**Hand-over note: hand winch for boat trailers**

I visited a trailer builder whose buyers pull small boats up from the slipway alone. They want a hand-cranked strap winch for the trailer's winch post. It only pulls; it never lifts.

**Use**
- Pull: 1200 lb (5.34 kN) on the first layer of strap, including with the strap run right out. At 8 kN parts may bend, but nothing may let go.
- No more than 200 N at the handle for that pull.
- It must hold the load by itself when the hand lets go, with under 45° of run-back at the handle. The owner must also be able to set it free and walk the strap out.
- About 50 boats a season for ten years, outdoors, wetted with salt water, greased once a season.

**Fit**
- Strap: their stock spare, 50 mm wide, 1 mm thick and 6 m long, with a sewn loop at each end. Fully wound, it needs 10 mm of rim above it. Owners must be able to change it with the winch still on the trailer.
- Post plate: 100 mm wide, 150 mm long. It takes three 3/8 in bolts: two at the rear, 52 mm apart, and one on the centreline, 72 to 96 mm nearer the boat.
- Height above the plate, without the handle: 160 mm at most, because of the bow stop.
- The handle turns beside the post, past the plate's edge, in a clear circle of 350 mm. They can shift the plate to centre it.
- Mass: 3 kg at most.

**Business**
- 50,000 a year. Factory cost under 15 dollars, strap included.
- The maker is a general hardware factory. It and its neighbours do casting, moulding, machining, forging, presswork, wire and tube work, welding, heat treatment, plating and painting. Catalogue parts come from the usual dealers.

## Design

**What 200 N at the handle allows**

The strap's lever matters more than its pull. The hub must be thick enough to stand the squeeze of the wraps, yet each millimetre on its radius adds about 10 N at the hand. I settle on a 20 mm tube. The strap's loop lies on it, 1 mm thick, with an 8 mm anchor pin in the loop, so the pin's centre is 15 mm from the axle. Where the first turn closes over the pin, the lever peaks at 15 + 4 + 1.05 + 0.5 = 20.55 mm. The drum torque is then 5340 × 20.55 = 110 N m.

The handle has a 350 mm circle. With 14 mm of arm beyond the grip's axis, a crank radius of 159 mm sweeps 346 mm. A crank straight on the drum would need 110 / 0.159 = 690 N, so there must be gears. One spur pair of about 4 : 1 nearly does it. A second stage would cut the force, but 6 m of strap is about 30 drum turns, already 123 turns of the handle, and even 2 : 1 more would double that. I stay with one pair.

The pair has module 3, with 10 and 41 teeth. The ring is 129 mm over its tips, just under the 132 mm flange that carries it, so the rim stands between teeth and strap. A 42nd tooth would bring the tips level with the rim. The hand force is 110 / 4.1 / 0.159 = 169 N before friction, and 199 N at an assumed 85% efficiency. With 17 mm of arm past the grip's axis, as there is past the shaft's, the same circle would leave a radius of only 156 mm, and the hand would need 202 N.

**Holding on the pinion**

A separate ratchet wheel is one more hardened piece and takes width on the shaft. The pinion already has ten hardened teeth, so I let the pawl work on them, and one tooth is 36° of handle. The pinion is 10 mm wide. The 6 mm ring and the 4 mm pawl both lie within that width, at different places round it. The price is that the gear mesh is part of the holding path.

The pawl is 16MnCr5, blanked and case hardened. A wire spring between cheek and pawl passes dead centre after 24° of swing. It presses the tip into the teeth on one side, and on the other holds the pawl against a riveted stud, about 5 mm clear of the teeth. One spring thus does both jobs.

**Frame**

An iron casting with 5 mm walls would weigh about 0.4 kg more than 3 mm sheet over the same 320 cm², and put the winch over 3 kg. Loose side plates need spacers and leave the bores to be lined up. I draw one U from 3 mm S355, 86 mm wide and 133.5 mm long, with 8.5 mm lips across the ends to stiffen the base. Its inside bends have a radius of one thickness. The trimmed edges are tumbled to a radius of about 0.5 mm, then the bush seats are reamed in line, and the frame is powder coated.

The axle is 77 mm above the plate. The flange clears the floor of the U by 8 mm and tops out at 143 mm. The rear slots put their bolts close to the cheeks, where the pull comes down. The 36 mm front slot takes the customer's range.

**A drum that lets go of its strap**

Both flanges are 2 mm S355, pressed and welded to the hub. Ring torque on a 10 mm radius is 11 kN. Over 52 mm of weld with a 2.1 mm throat that is about 100 MPa.

The inner faces are 51 mm apart. The gear flange is dished 4 mm so that the rivet tails stay below the strap's path. Its rim is set back so that the pinion can pass the ring's inner face. The plain flange flares outward to lead the strap in. The strap winds out to about 50.5 mm radius, and the smaller flange has 63.5 mm.

The anchor pin lies in a notch in each flange, free to bed on the hub once turns press on it. Run right out, it carries everything alone: half the pull, 2670 N, at a 14 mm lever is 37.4 N m, and 744 MPa in 8 mm of steel. Class 10.9 yields at about 940 MPa. A 7 mm pin would see 1110 MPa. A 10 mm hole in the far cheek lets the pin be drawn out without taking out the drum.

The hub turns in grease on a zinc-plated sleeve, 13.5 mm outside in a 13.7 mm bore. The sleeve is 80 mm long and the hub 79.2 mm, so the M10 bolt can be tightened without pinching the drum.

**Shaft, pinion and crank**

The shaft is turned from 42CrMo4 and steps down from the crank: 18 mm collar, 16 mm journal, 13 mm far journal. It slides in from one side and the pinion goes over its far end. Oil-filled sintered bushes carry it, with flanges that also take end thrust.

For cost, the pinion is not cut from bar. Four 2.5 mm C45 plates are blanked with teeth and keyed hole together, then copper brazed and hardened as one. The ring is blanked from 6 mm C45, drilled and hardened. Blanked teeth are rough, so 0.65 mm is taken off them for backlash.

The crank arm is 6 × 22 mm S355. It sits on two flats, outside a folded clip, under an M12 lock nut. The pressure on the flats is 3 × 31,800 / (2 × 5.95² × 5.5) = 245 MPa. A straight arm would hit the end of the axle bolt, which stands 4.4 mm past the arm's inner face, so the arm is offset 23.5 mm. That also carries the grip's nut past the plate. The grip is moulded polypropylene and turns on a shouldered bolt.

The axle and pawl bolts, nuts, washers, retaining rings and strap are bought.

**Putting it together**

1. Rivet ring to flange, weld the drum, ream its bore and coat it.
2. Rivet the stop stud and press the bushes into the frame.
3. Push the shaft half way in, slip on pinion and circlip, push it home and fit the E-ring.
4. Lower the pawl on its sleeve with spacer and spring, slide the spring's peg into the cheek, fill the 3 mm left over with a thick washer, and bolt up.
5. Lower the greased drum into mesh and fit the axle bolt.
6. Pass the anchor pin through the far cheek and the strap's loop, fit its rings and wind the strap on.
7. Fit clip, crank with grip, and nut.

**Against the brief**

- **5.34 kN:** to be tested. Pin and crank flats are inside yield. The gear flanks are closest: I estimate 1600 to 1900 MPa against about 2000, and blanked teeth must bed in first.
- **8 kN without letting go:** to be tested. The pin will bend if the strap is run right out, and I expect local yielding at the edge of the axle sleeve's bore from about 6.4 kN.
- **200 N:** to be tested. The peak, over a short arc of the first turn, takes 110 / 4.1 / 0.159 / 0.85 = 199 N. Below about 84% efficiency the need is missed, and by more if the winch runs dry, so the efficiency has to be measured on a greased winch. The thin margin is the price of the thick hub and short crank. On a full drum, 200 N pulls only about 2.2 kN.
- **Run-back under 45°:** met, 36°.
- **Free strap:** met, with the pawl 5 mm clear. The force to flip it, about 4 N by estimate, is to be tested. The handle spins as the strap is walked out, so the label has to warn of it.
- **Strap and rim:** met, 51 mm between flanges and 13 mm of rim.
- **Strap change on the trailer:** met, through the far cheek.
- **Plate and bolts:** met, 86 × 133.5 mm; the rear bolts may stand 35 to 53 mm apart, and the front bolt 71 to 97 mm ahead.
- **Height:** met, 143 mm.
- **Handle:** met, 346 mm circle; the arm passes the plate's edge by about 6 mm and the grip bolt by 12.5 mm.
- **Mass:** met, 2.7 kg.
- **Ten seasons outdoors:** to be tested. The shaft's E-ring is stainless, as a blackened one would rust. The frame's trimmed edges are rounded before coating so that they can't cut a hand, which costs one more operation.
- **Cost:** not costed. The pawl on the pinion, the blanked gears and the one-piece frame serve it, but only quotes at 50,000 a year can show whether it stays under 15 dollars. Sintering isn't among the factory's processes, so the bushes also need a supplier.

One more weak spot: the crank's flats run out to the shaft's tip so that the arm can pass, and they cut away about half of the M12 thread's crest. The tightening torque that the rest can bear must be worked out before release.

The model below draws the frame's trimmed edges square; their rounding stands there as a note on the frame.

design.py (build123d, millimetres) builds the pieces and their assembly, and ends with product, the parts list, where each made piece names the folder of its shop programs. Its other words: bodies: what moves as one, the first standing still; joins: how the copies of a body hold; joints: a tree, each at 0 in the pose drawn; holds_by: the pair that keeps a setting, or hand, or load; flexible: thin and springy; stops: copies that meet at the end of a range; couples: gears, screws, belts and cables; followers: pushed along until they touch; springs: their two ends; order: each copy with the way it comes from, and how far; show: about six seconds of the product at work; stands: false if it is held, hung or bolted down; mounted: what a wall, door or bench holds; in_place: wound, tied or threaded where it sits; carries: the load of its use; yearly: how many are made in a year; spec: the ratings, loads, sizes and flows of such a product; aside: pushed off its place meanwhile.

FILE: design.py
"""Hand trailer winch, 1200 lb: crank, 10 : 41 spur gears, strap drum and an over-centre pawl."""
from itertools import pairwise
from math import acos, asin, atan2, copysign, cos, degrees, hypot, pi, radians, sin, tan

from build123d import *


def polar(radius, angle):
    return Vector(radius, 0).rotate(Axis.Z, angle)


# All axes run along x, with the crank at -x. Places on a cheek are (y, z).
# Frame
FRAME_T, FRAME_W, FRAME_R, LIP_H = 3, 86, 6, 8.5
OUTER, INNER = FRAME_W / 2, FRAME_W / 2 - FRAME_T
FRONT, REAR, FRONT_H, REAR_H, FRONT_R, REAR_R = -15.5, 106, 98, 71, 16, 10
BASE_L, BASE_Y = REAR - FRONT + 2 * FRAME_R, (FRONT + REAR) / 2
SLOT_W, FRONT_SLOT_L, FRONT_SLOT_Y = 10, 36, 11  # for 3/8 in mounting bolts
REAR_SLOT_L, REAR_SLOT_X, REAR_SLOT_Y = 19, 22, 95  # the bolts stand at the outer ends, close to the cheeks
AXLE, AXLE_D = Vector(0, 77), 10
LABEL, LABEL_SIZE, LABEL_T = Vector(13, 35), (44, 34), 0.2

# Gears
MODULE, PRESSURE_ANGLE = 3, 20
GEAR_BACKLASH, PINION_BACKLASH = 0.5, 0.15  # taken off the teeth
GEAR_TEETH, GEAR_T, GEAR_BORE, GEAR_X = 41, 6, 85, -33.5
PINION_TEETH, PINION_SHIFT, PINION_ADDENDUM, PLATE_T, PLATES = 10, 0.4, 0.9, 2.5, 4
PINION_W, OVERHANG = PLATES * PLATE_T, 0.5  # the pinion reaches past both faces of the gear
PINION_X = GEAR_X + GEAR_T + OVERHANG - PINION_W
SHAFT = AXLE + polar(MODULE * ((GEAR_TEETH + PINION_TEETH) / 2 + PINION_SHIFT), -32)

# Drum
DRUM_TURN, DRUM_W, FLANGE_T = 49, 51, 2
GEAR_FLANGE_D, DISH, RIM_SETBACK, DISH_R, PLAIN_FLANGE_D, FLARE, FLARE_R = 132, 4, 2, 6, 127, 4.5, 30
# (radius, x) of the face toward the crank; behind the teeth the rim stands back, clear of the pinion
GEAR_FLANGE = [(0, 0), (33, 0), (42, -DISH), (54, -DISH), (58.5, RIM_SETBACK - DISH), (GEAR_FLANGE_D / 2, RIM_SETBACK - DISH)]
PLAIN_FLANGE = [(0, 0), (46, 0), (PLAIN_FLANGE_D / 2, FLARE)]
NEAR_X = GEAR_X + GEAR_T + FLANGE_T + DISH
FAR_X = NEAR_X + DRUM_W
RIVETS, RIVET_CIRCLE_R, RIVET_D, RIVET_HEAD_D, RIVET_HEAD_H, JIG_HOLE_D = 6, 49, 5, 8.5, 1, 6.5
RIVET_HOLE_D, RIVET_TAIL_D, RIVET_TAIL_H = 5.2, 7.5, 2.5
CORE_D, CORE_BORE, CORE_L, SLEEVE_D, SLEEVE_WALL = 20, 13.7, 2 * INNER - 0.8, 13.5, 1.6
OIL_HOLE_D, OIL_HOLE_Z = 2.5, 10  # from the end of the longer hub
STRAP_W, STRAP_T = 50, 1
STRAP_LAYERS, TIGHT_PITCH, SLACK_PITCH = 30, 1.05, 1.25  # the layers lie closest over the anchor
FOLD_ARC, SEAM_W, SEAM_L, SEAM_ANGLE = 110, 34, 25, 140
ANCHOR_D, ANCHOR_L, ANCHOR_LEAD, ANCHOR_ANGLE = 8, 62, 0.5, -60
ANCHOR_RING_D, ANCHOR_GROOVE_W = 5, 0.8  # DIN 6799 size 5
ANCHOR_R = CORE_D / 2 + STRAP_T + ANCHOR_D / 2  # the pin lies on the core in the strap's loop, so the core bears the wraps
ANCHOR_RING_X = DRUM_W / 2 + FLANGE_T + 0.5  # from the middle of the drum
ANCHOR = AXLE + polar(ANCHOR_R, DRUM_TURN + ANCHOR_ANGLE)
NOTCH_W, HUB_HOLE_D, ACCESS_D = ANCHOR_D + 0.4, CORE_D + 0.3, 10

# Drive shaft and bushes: the shaft steps down from the crank, and slides in through both bushes and the pinion
JOURNAL_D, SHAFT_D, JOURNAL_PLAY, END_PLAY, SHAFT_COLLAR_D = 16, 13, 0.1, 0.2, 18
PINION_FLATS, PINION_PHASE, KEY_PLAY = 13.5, 9, 0.2  # the phase is the angle from the crank's flats to the pinion's
BUSH_FLANGE_D, BUSH_FLANGE_T, BUSH_ROUND = 24, 3.5, 2
BUSH_D, BUSH_GRIP, BUSH_L = 20, 0.06, OUTER + PINION_X - END_PLAY
CIRCLIP_D, CIRCLIP_T, CIRCLIP_GROOVE_W, CIRCLIP_X = 12.4, 1, 1.1, PINION_X + PINION_W + END_PLAY  # DIN 471 13 x 1
RING_D, GROOVE_W, RING_X = 10, 1.3, OUTER + BUSH_FLANGE_T + 2 * END_PLAY  # DIN 6799 size 10
THREAD_D, THREAD_PITCH, CRANK_FLATS, TIP_X, HUB_X, END_X = 12, 1.75, 9, -70, -48.5, 51
CRANK_SEAT_D = 15
RELIEF_D, RELIEF_W = 9.6, 2.5

# Crank
CRANK_R, CRANK_LEAN = 159, 5
ARM_W, ARM_T, ARM_END, GRIP_END, ARM_END_R, ARM_EDGE_R = 22, 6, 17, 14, 13, 1  # the arm ends closer to the grip's axis than to the shaft's
ARM_OFFSET, ARM_KNEE, ARM_SLOPE, ARM_BEND_R = 23.5, 27, 40, 14
CLIP_T, CLIP_L, CLIP_H, CLIP_BEND_R = 2.5, 30, 10, 2
CLIP_W = ARM_W + 2 * (CLIP_BEND_R - ARM_EDGE_R + CLIP_T)
ARM_X = HUB_X - CLIP_T - ARM_T
SEAT_X = ARM_X + 0.5
GRIP_X = ARM_X - ARM_OFFSET
GRIP = SHAFT + polar(CRANK_R, 90 + CRANK_LEAN)
GRIP_L, GRIP_D, NECK_D, COLLAR_D, COLLAR_L, RECESS_D, RECESS_H = 96, 27, 22, 24.5, 10, 17, 9
GRIP_PLAY, GRIP_LAND, RIBS, RIB_T, CORE_DRAFT = 0.4, 3, 6, 2.6, 0.6
PIN_D, PIN_THREAD_D, PIN_THREAD_L, PIN_HOLE_D = 12.5, 10, 18, 10.2
PIN_HEAD_D, PIN_HEAD_H, PIN_L = 16.6, 6, GRIP_L - RECESS_H + 2 * GRIP_PLAY
CROSS_L, CROSS_W, CROSS_H = 8, 1.8, 3.5

# Ratchet: the pawl works on the pinion's teeth
PIVOT, PIVOT_BOLT_D, PAWL_T = Vector(92, 61.5), 6, 4
BOLT_HOLES = [(AXLE, AXLE_D + 0.2), (PIVOT, PIVOT_BOLT_D + 0.2)]
PAWL_BORE, PAWL_SWING, HEEL_ANGLE, HEEL_R = 11, 40, -60, 20
PAWL_SINK = 3  # the load draws the pawl so many degrees deeper than it is drawn
SPACER_D, SPACER_T = 16, 6
PACKING_D, PACKING_T = 17, 3  # DIN 7349 M6, slipped in once the spring's peg is in the cheek
PAWL_SLEEVE_L = 2 * INNER - PACKING_T
PAWL_SLEEVE_D, PAWL_SLEEVE_BORE, STEP_D, STEP_L = 14, 6.4, PAWL_BORE - 0.3, SPACER_T + PAWL_T + 0.7
STOP_D, STOP_L, STOP_R, STOP_COLLAR_D, STOP_COLLAR_T = RIVET_D, SPACER_T + PAWL_T + 1, 15, 8, 2
STOP = PIVOT + polar(STOP_R, HEEL_ANGLE - PAWL_SWING - degrees(asin(STOP_D / 2 / STOP_R)))
WIRE_D, COIL_R, COIL_PITCH, LEG_SPREAD, PEG_L, PEG_R, EYE_D = 1.4, 4, 1.45, 12, 4.2, 2.1, 1.9
SPRING_PRELOAD = 22  # the free coil is wound so many degrees less than it sits
DEAD_CENTRE = 24  # the spring changes sides when the pawl has swung this far
CHEEK_EYE, PAWL_EYE = polar(23, 180), polar(12.5, 180 + DEAD_CENTRE)  # from the pivot
SPAN = PAWL_EYE - CHEEK_EYE
LEG_L = (SPAN.length / 2 - COIL_R * cos(radians(LEG_SPREAD))) / sin(radians(LEG_SPREAD))
COIL_WRAP = 900 - 2 * LEG_SPREAD
COIL_H = COIL_PITCH * COIL_WRAP / 360
SPRING_X = -INNER + (SPACER_T - COIL_H) / 2

# Standard parts, by thread
PITCH = {6: 1, 10: 1.5, 12: THREAD_PITCH}
LOCK_NUT = {6: (10, 4, 6), 10: (17, 6.5, 10), 12: (19, 8, 12)}  # DIN 985: across flats, hexagon, height
BOLT_HEAD = {6: (10, 4), 10: (16, 6.4)}  # ISO 4017: across flats, height
WASHER = {6: (12, 6.4, 1.6), 10: (18, 10.5, 1.6)}  # ISO 7089 and ISO 7092: outside, bore, thickness
E_RING = {5: (11, 0.7), 10: (20, 1.2)}  # DIN 6799, by groove: outside, thickness
UP = (Align.CENTER, Align.CENTER, Align.MIN)
DOWN = (Align.CENTER, Align.CENTER, Align.MAX)


def toothed(teeth, backlash, shift=0, addendum=1):
    """An involute spur outline with one tooth on +x."""
    pitch_r, alpha = MODULE * teeth / 2, radians(PRESSURE_ANGLE)
    base, root, tip = pitch_r * cos(alpha), pitch_r + MODULE * (shift - 1.25), pitch_r + MODULE * (shift + addendum)
    thick = MODULE * (pi / 2 + 2 * shift * tan(alpha)) - backlash

    def half_angle(r):
        roll = acos(min(base / r, 1))
        return degrees(thick / 2 / pitch_r + tan(alpha) - alpha - tan(roll) + roll)

    radii = [root + (tip - root) * k / 6 for k in range(7)]
    with BuildLine() as tooth:
        rise = Spline([polar(r, -half_angle(r)) for r in radii])
        fall = Spline([polar(r, half_angle(r)) for r in radii])
        Line(rise @ 1, fall @ 1)
        Line(fall @ 0, (rise @ 0).rotate(Axis.Z, 360 / teeth))
    with BuildSketch() as wheel:
        make_face([edge.rotate(Axis.Z, 360 * k / teeth) for k in range(teeth) for edge in tooth.edges()])
        fillet([v for v in wheel.vertices() if Vector(v).length < pitch_r], 0.3 * MODULE)
        fillet([v for v in wheel.vertices() if Vector(v).length > pitch_r], 0.15 * MODULE)
    return wheel.sketch


def double_d(diameter, flats):
    with BuildSketch() as shape:
        Circle(diameter / 2)
        Rectangle(flats, diameter, mode=Mode.INTERSECT)
    return shape.sketch


def tray(inset, height):
    """The drawn form of the frame, solid, so far inside its outer skin."""
    with BuildPart() as form:
        with Locations((0, BASE_Y, inset)):
            Box(FRAME_W - 2 * inset, BASE_L - 2 * inset, height - inset, align=UP)
        fillet(form.edges() - form.edges().group_by(Axis.Z)[-1], FRAME_R - inset)
    return form.part


def cheek():
    with BuildSketch() as side:
        Polygon((FRONT, 0), (REAR, 0), (REAR, REAR_H), (FRONT, FRONT_H), align=None)
        rear, front = side.vertices().sort_by(Axis.Y)[-2:]
        fillet(front, FRONT_R)
        fillet(side.vertices().sort_by_distance(rear)[0], REAR_R)
    return side.sketch


def make_frame():
    with BuildPart() as frame:
        add(tray(0, FRONT_H))
        add(tray(FRAME_T, FRONT_H), mode=Mode.SUBTRACT)
        with BuildSketch(Plane.YZ) as side:
            add(cheek())
            with Locations((BASE_Y, 0)):
                Rectangle(BASE_L + 2, 2 * LIP_H)
            fillet([v for v in side.vertices() if abs(v.Y - LIP_H) < 0.01], FRAME_T / 2)
            for place, d in (*BOLT_HOLES, (SHAFT, BUSH_D)):
                with Locations(place):
                    Circle(d / 2, mode=Mode.SUBTRACT)
        extrude(amount=FRAME_W, both=True, mode=Mode.INTERSECT)
        with BuildSketch(Plane.YZ):  # stop stud and spring holes
            for place, d in ((STOP, RIVET_HOLE_D), (PIVOT + CHEEK_EYE, EYE_D)):
                with Locations(place):
                    Circle(d / 2)
        extrude(amount=-OUTER, mode=Mode.SUBTRACT)
        with BuildSketch(Plane.YZ):  # the anchor pin is drawn through the far cheek to change the strap
            with Locations(ANCHOR):
                Circle(ACCESS_D / 2)
        extrude(amount=OUTER, mode=Mode.SUBTRACT)
        with BuildSketch():
            with Locations((0, FRONT_SLOT_Y)):
                SlotOverall(FRONT_SLOT_L, SLOT_W, rotation=90)
            with Locations((-REAR_SLOT_X, REAR_SLOT_Y), (REAR_SLOT_X, REAR_SLOT_Y)):
                SlotOverall(REAR_SLOT_L, SLOT_W)
        extrude(amount=FRAME_T, mode=Mode.SUBTRACT)
    return frame.part


def dished(profile, bend_r, thickness):
    """A disc turned from the profile of its underside."""
    with BuildPart() as disc:
        with BuildSketch(Plane.XZ) as section:
            Polygon(*profile, *[(r, z + thickness) for r, z in reversed(profile)], align=None)
            fillet([v for v in section.vertices() if 1 < v.X < profile[-1][0] - 1], bend_r)
        revolve()
    return disc.part


def keyhole():
    """The hub hole, with a notch in which the anchor pin is free to bed on the core."""
    with BuildSketch() as hole:
        Circle(HUB_HOLE_D / 2)
        with Locations(polar(ANCHOR_R / 2, ANCHOR_ANGLE)):
            SlotCenterToCenter(ANCHOR_R, NOTCH_W, rotation=ANCHOR_ANGLE)
        fillet(hole.vertices().sort_by_distance(polar(HUB_HOLE_D / 2, ANCHOR_ANGLE))[:2], FLANGE_T / 2)
    return hole.sketch


def make_plain_flange(profile=PLAIN_FLANGE, bend_r=FLARE_R):
    with BuildPart() as flange:
        add(dished(profile, bend_r, FLANGE_T))
        extrude(keyhole(), FLANGE_T, mode=Mode.SUBTRACT)
    return flange.part


def rivet_holes():
    """The rivet holes, and between two of them the hole that pins ring and flange in the riveting jig."""
    return [(polar(RIVET_CIRCLE_R, (k + 0.5) * 360 / RIVETS), RIVET_HOLE_D) for k in range(RIVETS)] + [(polar(RIVET_CIRCLE_R, 0), JIG_HOLE_D)]


def make_gear_flange():
    with BuildPart() as flange:
        add(make_plain_flange(GEAR_FLANGE, DISH_R))
        for place, d in rivet_holes():
            with Locations(place):
                Hole(d / 2)
    return flange.part


def make_gear_ring():
    with BuildPart() as ring:
        extrude(toothed(GEAR_TEETH, GEAR_BACKLASH), GEAR_T)
        Hole(GEAR_BORE / 2, GEAR_T)
        for place, d in rivet_holes():
            with Locations(place):
                Hole(d / 2, GEAR_T)
    return ring.part


def make_rivet(is_set=True):
    grip = GEAR_T + FLANGE_T
    with BuildPart() as rivet:
        Cylinder(RIVET_HEAD_D / 2, RIVET_HEAD_H, align=DOWN)
        chamfer(rivet.edges().sort_by(Axis.Z)[0], 0.3)
        Cylinder(RIVET_D / 2, grip, align=UP)
        tail_d = RIVET_TAIL_D if is_set else RIVET_D
        with Locations((0, 0, grip)):
            Cylinder(tail_d / 2, RIVET_TAIL_H * (RIVET_TAIL_D / tail_d) ** 2, align=UP)
    return rivet.part


def tube(outside, bore, length):
    with BuildPart() as piece:
        Cylinder(outside / 2, length, align=UP)
        Hole(bore / 2)
    return piece.part


def make_drum_core():
    with BuildPart() as core:
        add(tube(CORE_D, CORE_BORE, CORE_L))
        with Locations(Plane((0, CORE_D / 2, OIL_HOLE_Z), z_dir=(0, 1, 0))):
            Hole(OIL_HOLE_D / 2, CORE_D / 2)
    return core.part


def make_axle_sleeve():
    return tube(SLEEVE_D, SLEEVE_D - 2 * SLEEVE_WALL, 2 * INNER)


def make_anchor_pin():
    with BuildPart() as pin:
        Cylinder(ANCHOR_D / 2, ANCHOR_L)
        chamfer(pin.edges().filter_by(GeomType.CIRCLE), ANCHOR_LEAD)
        with Locations((0, 0, ANCHOR_RING_X), (0, 0, -ANCHOR_RING_X - ANCHOR_GROOVE_W)):
            add(tube(2 * ANCHOR_D, ANCHOR_RING_D, ANCHOR_GROOVE_W), mode=Mode.SUBTRACT)
    return pin.part


def make_strap():
    """Six metres of webbing: a loop on the anchor pin at +x, half turns round pin and core, and the sewn end folded flat."""
    eye = ANCHOR_D / 2 + 0.05
    crossings = [x for k in range(STRAP_LAYERS) for x in (ANCHOR_R + eye + k * TIGHT_PITCH, -CORE_D / 2 - k * SLACK_PITCH)]
    middle, top_r = sum(crossings[-2:]) / 2, (crossings[-2] - crossings[-1]) / 2 + STRAP_T
    with BuildPart() as seam:  # two boxes of stitching, each with its cross
        with BuildSketch(Plane((0, 0, STRAP_W / 2), x_dir=(0, 0, 1), z_dir=polar(1, SEAM_ANGLE))):
            with GridLocations(0, SEAM_L, 1, 2):
                Rectangle(SEAM_W + STRAP_T, SEAM_L + STRAP_T)
                Rectangle(SEAM_W - STRAP_T, SEAM_L - STRAP_T, mode=Mode.SUBTRACT)
                for side in (-1, 1):
                    Rectangle(hypot(SEAM_W, SEAM_L), STRAP_T, rotation=side * degrees(atan2(SEAM_L, SEAM_W)))
        extrude(amount=2 * top_r)
        add(tube(2 * top_r + 3 * STRAP_T, 2 * top_r - STRAP_T, STRAP_W), mode=Mode.INTERSECT)
        with BuildSketch():
            SlotArc(Edge.make_circle(top_r + 0.1, start_angle=180 - FOLD_ARC, end_angle=180), 2 * STRAP_T)
        extrude(amount=STRAP_W)
    with BuildPart() as strap:
        with BuildSketch():
            with BuildLine():
                outside = [x + copysign(STRAP_T, x) for x in crossings]
                for a, b in (*pairwise(crossings), *pairwise(outside)):
                    ThreePointArc((a, 0), ((a + b) / 2, (a - b) / 2), (b, 0))
                for end in (0, -1):
                    Line((crossings[end], 0), (outside[end], 0))
            make_face()
            with Locations((ANCHOR_R, 0)):  # inner loop
                Circle(eye + STRAP_T - 0.1)
                Circle(eye + 0.05, mode=Mode.SUBTRACT)
        extrude(amount=STRAP_W)
        with Locations((middle, 0)):
            add(seam.part)
    return strap.part


def make_pinion_plate():
    """Teeth and flats share their lines of symmetry, so a plate fits either face up."""
    with BuildPart() as plate:
        with BuildSketch():
            add(toothed(PINION_TEETH, PINION_BACKLASH, PINION_SHIFT, PINION_ADDENDUM))
            add(double_d(JOURNAL_D, PINION_FLATS), mode=Mode.SUBTRACT)
        extrude(amount=PLATE_T)
    return plate.part


def shaft_profile():
    """(radius, x) from the threaded tip to the far end, without the grooves. The crank is clamped against the collar."""
    thread, crank, collar = THREAD_D / 2, (CRANK_SEAT_D - KEY_PLAY) / 2, SHAFT_COLLAR_D / 2
    journal, seat, body = (JOURNAL_D - JOURNAL_PLAY) / 2, (JOURNAL_D - KEY_PLAY) / 2, (SHAFT_D - JOURNAL_PLAY) / 2
    thrust = -OUTER - BUSH_FLANGE_T - END_PLAY
    return [(thread - 1.2, TIP_X), (thread, TIP_X + 1.2), (thread, SEAT_X), (crank, SEAT_X), (crank, HUB_X), (collar, HUB_X),
            (collar, thrust), (journal, thrust), (journal, PINION_X), (seat, PINION_X + 1), (seat, CIRCLIP_X - 0.5), (seat - 0.5, CIRCLIP_X),
            (body, CIRCLIP_X), (body, END_X - 0.5), (body - 0.5, END_X)]


def shaft_grooves():
    """(diameter, x, width) of the thread's relief, the circlip's groove and the E-ring's."""
    return [(RELIEF_D, SEAT_X - RELIEF_W, RELIEF_W), (CIRCLIP_D, CIRCLIP_X, CIRCLIP_GROOVE_W), (RING_D, RING_X, GROOVE_W)]


def shaft_flats():
    """(across, from x, to x, angle) of the flats for the crank and for the pinion."""
    return [(CRANK_FLATS - KEY_PLAY, TIP_X, HUB_X, 0), (PINION_FLATS - KEY_PLAY, PINION_X, CIRCLIP_X, PINION_PHASE)]


def make_drive_shaft():
    with BuildPart() as shaft:
        with BuildSketch(Plane.XZ):
            Polygon((0, TIP_X), *shaft_profile(), (0, END_X), align=None)
        revolve()
        for d, start, width in shaft_grooves():
            with Locations((0, 0, start)):
                add(tube(SHAFT_COLLAR_D, d, width), mode=Mode.SUBTRACT)
        for across, start, end, angle in shaft_flats():
            with BuildSketch(Plane.XY.offset(start)):
                with PolarLocations((across + JOURNAL_D) / 2, 2, angle):
                    Rectangle(JOURNAL_D, JOURNAL_D)
            extrude(amount=end - start, mode=Mode.SUBTRACT)
    return shaft.part


def make_bush(bore=SHAFT_D, outside=BUSH_D + BUSH_GRIP):
    rim, body, land, lead = BUSH_FLANGE_D / 2, outside / 2, 0.2, 0.4  # the round and the chamfer end in a land, for the punches
    brim = BUSH_ROUND + land - BUSH_FLANGE_T
    with BuildPart() as bush:
        with BuildSketch(Plane.XZ) as section:
            Polygon((bore / 2, -BUSH_FLANGE_T), (rim - land - lead, -BUSH_FLANGE_T), (rim - land, brim), (rim, brim),
                    (rim, 0), (body, 0), (body, BUSH_L - lead), (body - land, BUSH_L - lead), (body - land - lead, BUSH_L), (bore / 2, BUSH_L), align=None)
            fillet(section.vertices().sort_by_distance((rim, -BUSH_FLANGE_T))[0], BUSH_ROUND)
        revolve()
    return bush.part


def make_crank_bush():
    return make_bush(JOURNAL_D)


def arm_blank(length):
    """The arm seen on its face, with so much between its two holes."""
    with BuildSketch() as blank:
        with Locations((0, (length + GRIP_END - ARM_END) / 2)):
            SlotOverall(length + ARM_END + GRIP_END, 2 * ARM_END_R, rotation=90)
            Rectangle(ARM_W, 2 * length, mode=Mode.INTERSECT)
        fillet([v for v in blank.vertices() if abs(v.X) > 1], ARM_T / 2)
        add(double_d(CRANK_SEAT_D, CRANK_FLATS), mode=Mode.SUBTRACT)
        with Locations((0, length)):
            Circle(PIN_HOLE_D / 2, mode=Mode.SUBTRACT)
    return blank.sketch


def arm_section():
    with BuildSketch() as section:
        RectangleRounded(ARM_W, ARM_T, ARM_EDGE_R)
    return section.sketch


def cranked(section):
    """A section swept along the middle of the arm, through both bends and past both ends."""
    elbow = ARM_KNEE + ARM_OFFSET / tan(radians(ARM_SLOPE))
    low, high = ARM_T / 2, ARM_T / 2 - ARM_OFFSET
    with BuildPart() as bar:
        with BuildLine(Plane.YZ):
            FilletPolyline((-2 * ARM_END, low), (ARM_KNEE, low), (elbow, high), (CRANK_R + 2 * ARM_END, high), radius=ARM_BEND_R + ARM_T / 2)
        with BuildSketch(Plane.XZ.offset(2 * ARM_END)):
            with Locations((0, low)):
                add(section)
        sweep()
    return bar.part

def make_crank_arm():
    with BuildPart() as arm:
        add(cranked(arm_section()))
        extrude(arm_blank(CRANK_R), 2 * ARM_OFFSET, both=True, mode=Mode.INTERSECT)
    return arm.part

def make_crank_clip():
    with BuildPart() as clip:
        with BuildSketch(Plane.XZ) as section:
            RectangleRounded(CLIP_W, 4 * CLIP_H, CLIP_BEND_R + CLIP_T, align=(Align.CENTER, Align.MIN))
            offset(section.sketch_local, -CLIP_T, mode=Mode.SUBTRACT)
        extrude(amount=CLIP_L / 2, both=True)
        split(bisect_by=Plane.XY.offset(CLIP_H), keep=Keep.BOTTOM)
        fillet(clip.edges().filter_by(Axis.X).group_by(Axis.Z)[-1], CLIP_T)
        extrude(double_d(CRANK_SEAT_D, CRANK_FLATS), CLIP_T, mode=Mode.SUBTRACT)
    return clip.part


def grip_outside():
    neck, collar = NECK_D / 2, COLLAR_D / 2
    with BuildPart() as barrel:
        with BuildSketch(Plane.XZ) as section:
            half = [(0, 0), (PIN_D / 2, 0), (collar, 0.1), (collar, COLLAR_L), (neck, COLLAR_L + 1.5)]
            Polygon(*half, (GRIP_D / 2, GRIP_L / 2), *[(r, GRIP_L - z) for r, z in reversed(half)], align=None)
            fillet(section.vertices().sort_by(Axis.X)[-1], 60)
            fillet([v for v in section.vertices() if neck - 0.01 < v.X < collar + 0.01], 1.5)
        revolve()
    return barrel.part


def grip_hollow():
    """What the core pin leaves: the bearing at the arm, a ribbed room, and the recess for the bolt's head."""
    draft = tan(radians(CORE_DRAFT))
    bore, seat = (PIN_D + GRIP_PLAY) / 2, GRIP_L - RECESS_H
    with BuildPart() as room:
        for z in (GRIP_LAND, seat):  # the bolt's head bears on the ends of the ribs
            with BuildSketch(Plane.XY.offset(z)) as ribbed:
                Circle(RECESS_D / 2 - (GRIP_L - z) * draft)
                with PolarLocations(bore + 0.05 + z * draft, RIBS):
                    Rectangle(bore, RIB_T + 2 * (seat - z) * draft, align=(Align.MIN, Align.CENTER), mode=Mode.SUBTRACT)
                fillet(ribbed.vertices(), 0.25)
        loft(ruled=True)
        Cone(bore, bore + GRIP_LAND * draft, GRIP_LAND, align=UP)
        with Locations((0, 0, seat)):
            Cone(RECESS_D / 2, RECESS_D / 2 + RECESS_H * draft, RECESS_H, align=UP)
    return room.part


def make_grip():
    with BuildPart() as grip:
        add(grip_outside())
        add(grip_hollow(), mode=Mode.SUBTRACT)
    return grip.part


def cross_recess():
    with BuildSketch() as cross:
        Rectangle(CROSS_L, CROSS_W)
        Rectangle(CROSS_W, CROSS_L)
    return cross.sketch


def grip_bolt_section(thread_d=PIN_THREAD_D):
    """Half section, with the shoulder that bears on the arm at 0."""
    tip, top = thread_d / 2, PIN_L + PIN_HEAD_H
    with BuildSketch() as section:
        Polygon((0, -PIN_THREAD_L), (4, -PIN_THREAD_L), (tip, tip - 4 - PIN_THREAD_L), (tip, 0), (PIN_D / 2, 0), (PIN_D / 2, PIN_L),
                (PIN_HEAD_D / 2, PIN_L), (PIN_HEAD_D / 2, top), (0, top), align=None)
        fillet(section.vertices().sort_by_distance((PIN_HEAD_D, top))[0], 3.5)
    return section.sketch


def make_grip_bolt():
    with BuildPart() as bolt:
        with BuildSketch(Plane.XZ):
            add(grip_bolt_section())
        revolve()
        with BuildSketch(Plane.XY.offset(PIN_L + PIN_HEAD_H)):
            add(cross_recess())
        extrude(amount=-CROSS_H, mode=Mode.SUBTRACT)
    return bolt.part


def pawl_outline():
    """The thrust on the nose passes below the pivot and draws the pawl in; released, its heel rests on the stop stud."""
    nose = [(-22.5, -7), (-21.9, -11.7)]
    heel = [(-11, -10.3), polar(11.5, HEEL_ANGLE), polar(HEEL_R, HEEL_ANGLE), polar(HEEL_R, HEEL_ANGLE + 22), (12.5, 2)]
    lever = [(12, 38), (1, 38), (0, 24.5)]
    with BuildSketch() as plate:
        Polygon(*nose, *heel, *lever, align=None)
        for corners, radius in ((nose, 0.8), (heel, 2), (lever, 4)):
            fillet([plate.vertices().sort_by_distance(Vector(c))[0] for c in corners], radius)
        Circle(PAWL_BORE / 2, mode=Mode.SUBTRACT)
    return plate.sketch


def make_pawl():
    with BuildPart() as pawl:
        extrude(pawl_outline(), PAWL_T)
        with Locations(PAWL_EYE):
            Hole(EYE_D / 2)
    return pawl.part


def make_pawl_spacer():
    return tube(SPACER_D, PAWL_BORE, SPACER_T)


def make_pawl_sleeve():
    with BuildPart() as sleeve:
        Cylinder(STEP_D / 2, STEP_L, align=UP)
        chamfer(sleeve.edges().sort_by(Axis.Z)[0], 0.2)
        with Locations((0, 0, STEP_L)):
            Cylinder(PAWL_SLEEVE_D / 2, PAWL_SLEEVE_L - STEP_L, align=UP)
        Hole(PAWL_SLEEVE_BORE / 2)
    return sleeve.part


def make_pawl_spring():
    """A torsion spring that pushes its two pegs apart: the cheek's at the origin, the pawl's along +x."""
    rise = Vector(0, 0, PEG_L)
    first, last = Vector(0, 0, 0), Vector(SPAN.length, 0, COIL_H)
    start, end = first + polar(LEG_L, 90 - LEG_SPREAD), last + polar(LEG_L, 90 + LEG_SPREAD)
    with BuildPart() as spring:
        with BuildLine():
            FilletPolyline(first - rise, first, start, radius=PEG_R)
            coil = Helix(COIL_PITCH, COIL_H, COIL_R, lefthand=True, mode=Mode.PRIVATE)
            add(Pos(start + polar(COIL_R, -LEG_SPREAD)) * Rot(0, 0, 180 - LEG_SPREAD) * coil)
            FilletPolyline(end, last, last + rise, radius=PEG_R)
        with BuildSketch(Plane.XY.offset(-PEG_L)):
            Circle(WIRE_D / 2)
        sweep()
    return spring.part


def make_label():
    with BuildPart() as label:
        Box(*LABEL_SIZE, LABEL_T, align=UP)
    return label.part


def hexagon(flats, height):
    with BuildPart() as prism:
        Cylinder(flats * 0.58, height, align=UP)
        chamfer(prism.edges().filter_by(GeomType.CIRCLE), flats * 0.07)
        with BuildSketch():
            RegularPolygon(flats / 2, 6, major_radius=False)
        extrude(amount=height, mode=Mode.INTERSECT)
    return prism.part


def make_bolt(d, length):
    with BuildPart() as bolt:
        Cylinder(d / 2, length, align=DOWN)
        chamfer(bolt.edges().sort_by(Axis.Z)[0], 0.6)
        add(hexagon(*BOLT_HEAD[d]))
    return bolt.part


def make_lock_nut(d):
    flats, body, height = LOCK_NUT[d]
    with BuildPart() as nut:
        Cylinder(flats / 2 - 0.2, height, align=UP)
        fillet(nut.edges().sort_by(Axis.Z)[-1], d / 7)
        add(hexagon(flats, body))
        with Locations((0, 0, height)):  # the crown is rolled over the nylon ring
            CounterBoreHole(d / 2, 0.6 * d, 0.8)
    return nut.part


def make_e_ring(d):
    """Open toward +x."""
    outside, thickness = E_RING[d]
    with BuildPart() as ring:
        add(tube(outside, d, thickness))
        Box(outside, 0.86 * d, thickness, align=(Align.MIN, Align.CENTER, Align.MIN), mode=Mode.SUBTRACT)
        split(bisect_by=Plane.YZ.offset(0.4 * outside), keep=Keep.BOTTOM)
    return ring.part


def make_circlip():
    back, lug, eye = 2, 3.4, 1.7  # DIN 471 13 x 1
    with BuildPart() as circlip:
        with BuildSketch():
            with Locations((-0.4, 0)):
                Circle(CIRCLIP_D / 2 + back - 0.4)
            with Locations([polar((CIRCLIP_D + lug) / 2, angle) for angle in (-16, 16)]):
                Circle(lug / 2)
                Circle(eye / 2, mode=Mode.SUBTRACT)
            Circle(CIRCLIP_D / 2, mode=Mode.SUBTRACT)
            Rectangle(CIRCLIP_D, 1.2, align=(Align.MIN, Align.CENTER), mode=Mode.SUBTRACT)
        extrude(amount=CIRCLIP_T)
    return circlip.part


def stud_profile(is_set=True):
    """(radius, z), with the face of the collar that bears on the cheek at 0."""
    shank, collar = STOP_D / 2, STOP_COLLAR_D / 2
    tail, end = RIVET_TAIL_D / 2, -FRAME_T - RIVET_TAIL_H * (1 if is_set else (RIVET_TAIL_D / STOP_D) ** 2)
    upset = [(tail, end), (tail, -FRAME_T), (shank, -FRAME_T)] if is_set else [(shank, end)]
    return [(0, end), *upset, (shank, 0), (collar, 0), (collar, STOP_COLLAR_T), (shank, STOP_COLLAR_T), (shank, STOP_L), (0, STOP_L)]


def make_stop_stud(is_set=True):
    with BuildPart() as stud:
        with BuildSketch(Plane.XZ):
            Polygon(*stud_profile(is_set), align=None)
        revolve()
    return stud.part


def at(x, place, turn=0, flip=False):
    """Lays a piece's z along +x (flipped: along -x) at a place on the cheek, turned about x."""
    return Pos(x, place.X, place.Y) * Plane.YZ.location * Rot(0, 0, turn) * Rot(0, 180 * flip, 0)


def point(x, place):
    return [x, place.X, place.Y]


if __name__ == "__main__":
    plate, rivet, anchor_ring = make_pinion_plate(), make_rivet(), make_e_ring(ANCHOR_RING_D)
    middle, anchor_turn = NEAR_X + DRUM_W / 2, DRUM_TURN + ANCHOR_ANGLE
    assembly = Compound(children=[
        Location() * make_frame(),  # Frame-1
        at(-OUTER, LABEL, flip=True) * make_label(),  # Label-1
        at(-OUTER, SHAFT) * make_crank_bush(),  # Crank bush-1
        at(OUTER, SHAFT, flip=True) * make_bush(),  # Bush-1
        at(-INNER, AXLE) * make_axle_sleeve(),  # Axle sleeve-1
        at(OUTER, AXLE) * tube(*WASHER[AXLE_D]),  # Axle washer-1
        at(OUTER + WASHER[AXLE_D][2], AXLE) * make_bolt(AXLE_D, 100),  # Axle bolt-1
        at(-OUTER, AXLE, flip=True) * make_lock_nut(AXLE_D),  # Axle nut-1
        at(-CORE_L / 2, AXLE) * make_drum_core(),  # Drum core-1
        at(NEAR_X - FLANGE_T, AXLE, DRUM_TURN) * make_gear_flange(),  # Gear flange-1
        at(FAR_X, AXLE, DRUM_TURN) * make_plain_flange(),  # Plain flange-1
        at(GEAR_X, AXLE, DRUM_TURN) * make_gear_ring(),  # Gear ring-1
        *[at(GEAR_X, AXLE, DRUM_TURN) * Pos(place) * rivet for place, _ in rivet_holes()[:RIVETS]],  # Rivet
        at(middle - STRAP_W / 2, AXLE, anchor_turn) * make_strap(),  # Strap-1
        at(middle, ANCHOR) * make_anchor_pin(),  # Anchor pin-1
        at(middle - ANCHOR_RING_X, ANCHOR, anchor_turn, flip=True) * anchor_ring,  # Anchor ring-1
        at(middle + ANCHOR_RING_X, ANCHOR, anchor_turn + 180) * anchor_ring,  # Anchor ring-2
        at(0, SHAFT, CRANK_LEAN) * make_drive_shaft(),  # Drive shaft-1
        *[at(PINION_X + k * PLATE_T, SHAFT, CRANK_LEAN + PINION_PHASE) * plate for k in range(PLATES)],  # Pinion plate
        at(CIRCLIP_X, SHAFT) * make_circlip(),  # Circlip-1
        at(RING_X, SHAFT) * make_e_ring(RING_D),  # E-ring-1
        at(HUB_X, SHAFT, CRANK_LEAN, flip=True) * make_crank_clip(),  # Crank clip-1
        at(ARM_X, SHAFT, CRANK_LEAN) * make_crank_arm(),  # Crank arm-1
        at(ARM_X, SHAFT, flip=True) * make_lock_nut(THREAD_D),  # Crank nut-1
        at(GRIP_X, GRIP, flip=True) * make_grip_bolt(),  # Grip bolt-1
        at(GRIP_X - GRIP_PLAY, GRIP, flip=True) * make_grip(),  # Grip-1
        at(GRIP_X + ARM_T, GRIP, 20) * make_lock_nut(PIN_THREAD_D),  # Grip nut-1
        at(-INNER, PIVOT) * make_pawl_sleeve(),  # Pawl sleeve-1
        at(-INNER, PIVOT) * make_pawl_spacer(),  # Pawl spacer-1
        at(-INNER + SPACER_T + 0.1, PIVOT) * make_pawl(),  # Pawl-1
        at(SPRING_X, PIVOT + CHEEK_EYE, degrees(atan2(SPAN.Y, SPAN.X))) * make_pawl_spring(),  # Pawl spring-1
        at(INNER - PACKING_T, PIVOT) * tube(PACKING_D, PAWL_SLEEVE_BORE, PACKING_T),  # Packing washer-1
        at(OUTER, PIVOT) * tube(*WASHER[PIVOT_BOLT_D]),  # Pawl washer-1
        at(OUTER + WASHER[PIVOT_BOLT_D][2], PIVOT) * make_bolt(PIVOT_BOLT_D, 95),  # Pawl bolt-1
        at(-OUTER, PIVOT, flip=True) * make_lock_nut(PIVOT_BOLT_D),  # Lock nut-1
        at(-INNER, STOP) * make_stop_stud(),  # Stop stud-1
    ])


def made(folder, material, finish, **more):
    return {"folder": folder, "material": material, "finish": finish, **more}


def thread(d, start, end, male=True):
    return [{"male": male, "d": d, "pitch": PITCH[d], "from": [0, 0, start], "to": [0, 0, end]}]


def lock_nut(d):
    """The steel thread is as high as the hexagon; the nylon ring above it locks."""
    return {"bought": f"DIN 985 nylon-insert lock nut M{d}", "material": "steel", "finish": PLATED, "threads": thread(d, 0, LOCK_NUT[d][1], male=False)}


BLACK, PLATED = "black paint", "zinc steel"
RATED_PULL = 5340
RATED_TORQUE = RATED_PULL * (ANCHOR_R + ANCHOR_D / 2 + TIGHT_PITCH + STRAP_T / 2)  # N mm at its peak, where the first turn closes over the anchor
LEFT, RIGHT, ABOVE = [-1, 0, 0], [1, 0, 0], [0, 0, 1]
OUTWARD = (ANCHOR - AXLE).normalized()
rivets = [f"Rivet-{k + 1}" for k in range(RIVETS)]
plates = [f"Pinion plate-{k + 1}" for k in range(PLATES)]

product = {
    "name": "Hand trailer winch, 1200 lb, with strap",
    "yearly": 50000,
    "pieces": {
        "Frame": made("frame", "structural steel S355", BLACK),  # the cold-forming strip S355MC; trimmed edges tumbled to R 0.5 before reaming and coating
        "Label": made("label", "PVC", "#f0453c plastic"),
        "Crank bush": made("crank_bush", "sintered steel", "blackened steel"),
        "Bush": made("bush", "sintered steel", "blackened steel"),
        "Axle sleeve": made("axle_sleeve", "structural steel S355", PLATED),
        "Anchor pin": made("anchor_pin", "bolt steel 23MnB4", PLATED),
        "Drum core": made("drum_core", "structural steel S355", BLACK),
        "Gear flange": made("gear_flange", "structural steel S355", BLACK),
        "Plain flange": made("plain_flange", "structural steel S355", BLACK),
        "Gear ring": made("gear_ring", "steel C45", BLACK),
        "Rivet": made("rivet", "cold-heading steel C10C", BLACK, set=True),
        "Drive shaft": made("drive_shaft", "alloy steel 42CrMo4", PLATED, threads=thread(THREAD_D, TIP_X, SEAT_X - RELIEF_W)),
        "Pinion plate": made("pinion_plate", "steel C45", PLATED),
        "Crank clip": made("crank_clip", "mild steel S235", PLATED),
        "Crank arm": made("crank_arm", "structural steel S355", BLACK),
        "Grip bolt": made("grip_bolt", "bolt steel 23MnB4", PLATED, threads=thread(PIN_THREAD_D, -PIN_THREAD_L, -1.5 * PITCH[PIN_THREAD_D])),
        "Grip": made("grip", "PP", "#262626 plastic"),
        "Pawl": made("pawl", "case-hardening steel 16MnCr5", PLATED),
        "Pawl sleeve": made("pawl_sleeve", "structural steel S355", PLATED),
        "Pawl spacer": made("pawl_spacer", "mild steel S235", PLATED),
        "Stop stud": made("stop_stud", "cold-heading steel C10C", BLACK, set=True),
        "Pawl spring": made("pawl_spring", "stainless spring steel 301", "stainless steel", flexible=True),
        "Strap": {"bought": "polyester webbing winch strap 50 mm x 6 m with sewn loops", "material": "polyester webbing", "finish": "#2f74d0 fabric", "grams": 250, "flexible": True},
        "Axle bolt": {"bought": "ISO4017 M10x100", "finish": PLATED},  # class 8.8
        "Axle washer": {"bought": "ISO 7092 small washer M10", "material": "steel", "finish": PLATED},
        "Axle nut": lock_nut(AXLE_D),
        "Crank nut": lock_nut(THREAD_D),
        "Lock nut": lock_nut(6),
        "Grip nut": lock_nut(PIN_THREAD_D),
        "Pawl bolt": {"bought": "ISO4017 M6x95", "finish": PLATED},  # class 8.8; this length is sold as DIN 933
        "Packing washer": {"bought": "DIN 7349 thick washer M6", "material": "steel", "finish": PLATED},
        "Pawl washer": {"bought": "ISO7089 M6", "finish": PLATED},
        "E-ring": {"bought": "DIN6799 10", "finish": "stainless steel"},
        "Anchor ring": {"bought": "DIN6799 5", "finish": "stainless steel"},
        "Circlip": {"bought": "DIN 471 circlip 13 x 1", "material": "spring steel", "finish": PLATED, "flexible": True},
    },
    "bodies": {
        "frame": ["Frame-1"],
        "drum": ["Drum core-1", "Gear flange-1", "Plain flange-1", "Gear ring-1", *rivets, "Strap-1", "Anchor pin-1", "Anchor ring-1", "Anchor ring-2"],
        "crank": ["Drive shaft-1", *plates, "Circlip-1", "E-ring-1", "Crank clip-1", "Crank arm-1", "Crank nut-1", "Grip bolt-1", "Grip nut-1"],
        "grip": ["Grip-1"],
        "pawl": ["Pawl-1"],
    },
    "joins": [
        ["Crank bush-1", "Frame-1", "press"], ["Bush-1", "Frame-1", "press"], ["Stop stud-1", "Frame-1", "stake"], ["Label-1", "Frame-1", "glue"],
        ["Gear flange-1", "Drum core-1", "weld"], ["Plain flange-1", "Drum core-1", "weld"],  # 3 mm MIG fillets outside, ending 30 degrees each side of the anchor
        *[[name, "Gear flange-1", "stake"] for name in rivets],
        *[[*pair, "braze"] for pair in pairwise(plates)],  # copper brazed on a mandrel, then hardened as one pinion
    ],
    "joints": [
        # The crank swings below the base, beside the trailer's winch post. Engaged, the pawl lets it turn only the positive way.
        {"name": "crank", "type": "hinge", "on": "frame", "moves": "crank", "at": point(0, SHAFT), "axis": RIGHT, "holds_by": ["Pawl-1", plates[2]]},
        {"name": "drum", "type": "hinge", "on": "frame", "moves": "drum", "at": point(0, AXLE), "axis": RIGHT},
        {"name": "grip", "type": "hinge", "on": "crank", "moves": "grip", "at": point(GRIP_X, GRIP), "axis": RIGHT},
        {"name": "pawl", "type": "hinge", "on": "frame", "moves": "pawl", "at": point(-INNER + SPACER_T, PIVOT), "axis": LEFT, "range": [-PAWL_SINK, PAWL_SWING],
         "holds_by": ["Pawl spring-1", "Pawl-1"]},
    ],
    "stops": [{"joint": "pawl", "at": PAWL_SWING, "between": ["Pawl-1", "Stop stud-1"]}],
    "couples": [{"follows": "drum", "drive": "crank", "ratio": -PINION_TEETH / GEAR_TEETH, "between": ["Gear ring-1", plates[2]]}],  # the plates beside it mesh too
    # The pawl rides on two plates, and past dead centre the spring pushes it the other way, onto the stud
    "followers": [{"joint": "pawl", "between": ["Pawl-1", plates[2]], "toward": -1}],
    "springs": [{"copy": "Pawl spring-1", "from": ["frame", point(SPRING_X - PEG_L, PIVOT + CHEEK_EYE)],
                 "to": ["pawl", point(SPRING_X + COIL_H + PEG_L, PIVOT + PAWL_EYE)]}],

    "order": [
        {"group": "pinion", "steps": [{"put": plates[:1]}, *[{"put": [name], "from": RIGHT, "travel": 10} for name in plates[1:]]]},
        {"put": ["Frame-1"]},
        {"put": ["Stop stud-1"], "from": RIGHT, "travel": 20},
        {"put": ["Crank bush-1"], "from": LEFT, "travel": 20},
        {"put": ["Bush-1"], "from": RIGHT, "travel": 20},
        {"put": ["Drive shaft-1"], "from": LEFT, "travel": 110},
        # With the shaft half way in, pinion and circlip go over its end by hand
        *[{"put": [name], "path": [[50, 0, 0], [0, 0, 90]], "aside": {"Drive shaft-1": [-45, 0, 0]}} for name in ("@pinion", "Circlip-1")],
        {"put": ["E-ring-1"], "from": [0, -1, 0], "travel": 25},
        {"group": "ratchet", "steps": [
            {"put": ["Pawl sleeve-1"]},
            {"put": ["Pawl-1"], "from": LEFT, "travel": 15},
            {"put": ["Pawl spacer-1", "Pawl spring-1"], "from": LEFT, "travel": 15}]},
        {"put": ["@ratchet"], "path": [[PACKING_T, 0, 0], [0, 0, 60]]},
        {"put": ["Packing washer-1"], "from": ABOVE, "travel": 40},
        {"put": ["Pawl washer-1"], "from": RIGHT, "travel": 10},
        {"put": ["Pawl bolt-1"], "from": RIGHT, "travel": 105},
        {"put": ["Lock nut-1"], "from": LEFT, "travel": 15},
        {"group": "reel", "steps": [
            {"put": ["Gear flange-1"]},
            {"put": ["Gear ring-1"], "from": LEFT, "travel": 15},
            {"put": rivets, "from": LEFT, "travel": 20},
            {"put": ["Drum core-1"], "from": RIGHT, "travel": 30},
            {"put": ["Plain flange-1"], "from": RIGHT, "travel": 20},  # the drum is now welded, reamed and coated
            {"put": ["Axle sleeve-1"], "from": RIGHT, "travel": 90}]},  # sleeve, bore, hub ends and teeth get waterproof grease
        {"put": ["@reel"], "from": point(0, (AXLE - SHAFT).normalized()), "travel": 120},
        {"put": ["Axle washer-1"], "from": RIGHT, "travel": 10},
        {"put": ["Axle bolt-1"], "from": RIGHT, "travel": 110},
        {"put": ["Axle nut-1"], "from": LEFT, "travel": 20},
        {"put": ["Anchor pin-1"], "from": RIGHT, "travel": 85},  # through the hole in the far cheek
        *[{"put": [name], "path": [point(0, 12 * OUTWARD), [x, 0, 0], [0, 0, 90]]} for name, x in (("Anchor ring-1", -12), ("Anchor ring-2", 5.5))],
        {"put": ["Strap-1"], "in_place": "wound"},  # its loop is held between the flanges as the pin goes in
        {"put": ["Crank clip-1", "Label-1"], "from": LEFT, "travel": 35},
        {"group": "handle", "steps": [
            {"put": ["Grip bolt-1"]},
            {"put": ["Grip-1"], "from": RIGHT, "travel": 120},
            {"put": ["Crank arm-1"], "from": RIGHT, "travel": 25},
            {"put": ["Grip nut-1"], "from": RIGHT, "travel": 15}]},
        {"put": ["@handle"], "from": LEFT, "travel": 35},
        {"put": ["Crank nut-1"], "from": LEFT, "travel": 25},
    ],
    "show": [{"move": {"crank": 720, "grip": -720}, "seconds": 3.5, "steady": True}, {"move": {"pawl": PAWL_SWING}, "seconds": 0.5},
             {"move": {"crank": 0, "grip": 0}, "seconds": 1.5}, {"move": {"pawl": 0}, "seconds": 0.5}],
    "carries": [{"on": ["Drum core-1"], "newtons": RATED_PULL, "way": [0, -1, 0]}],
    "stands": False,

    "mounted": ["Frame-1"],
    "spec": {"grams": 2700,
             "work": [{"drive": "crank", "by": "arm", "out": "drum", "travel": 360 * PINION_TEETH / GEAR_TEETH, "newtons": RATED_TORQUE}],
             "loads": [{"joint": "drum", "newton_metres": RATED_TORQUE / 1000},
                       {"on": "Anchor pin-1", "newtons": RATED_PULL, "way": point(0, OUTWARD)}]},  # the strap run right out
}
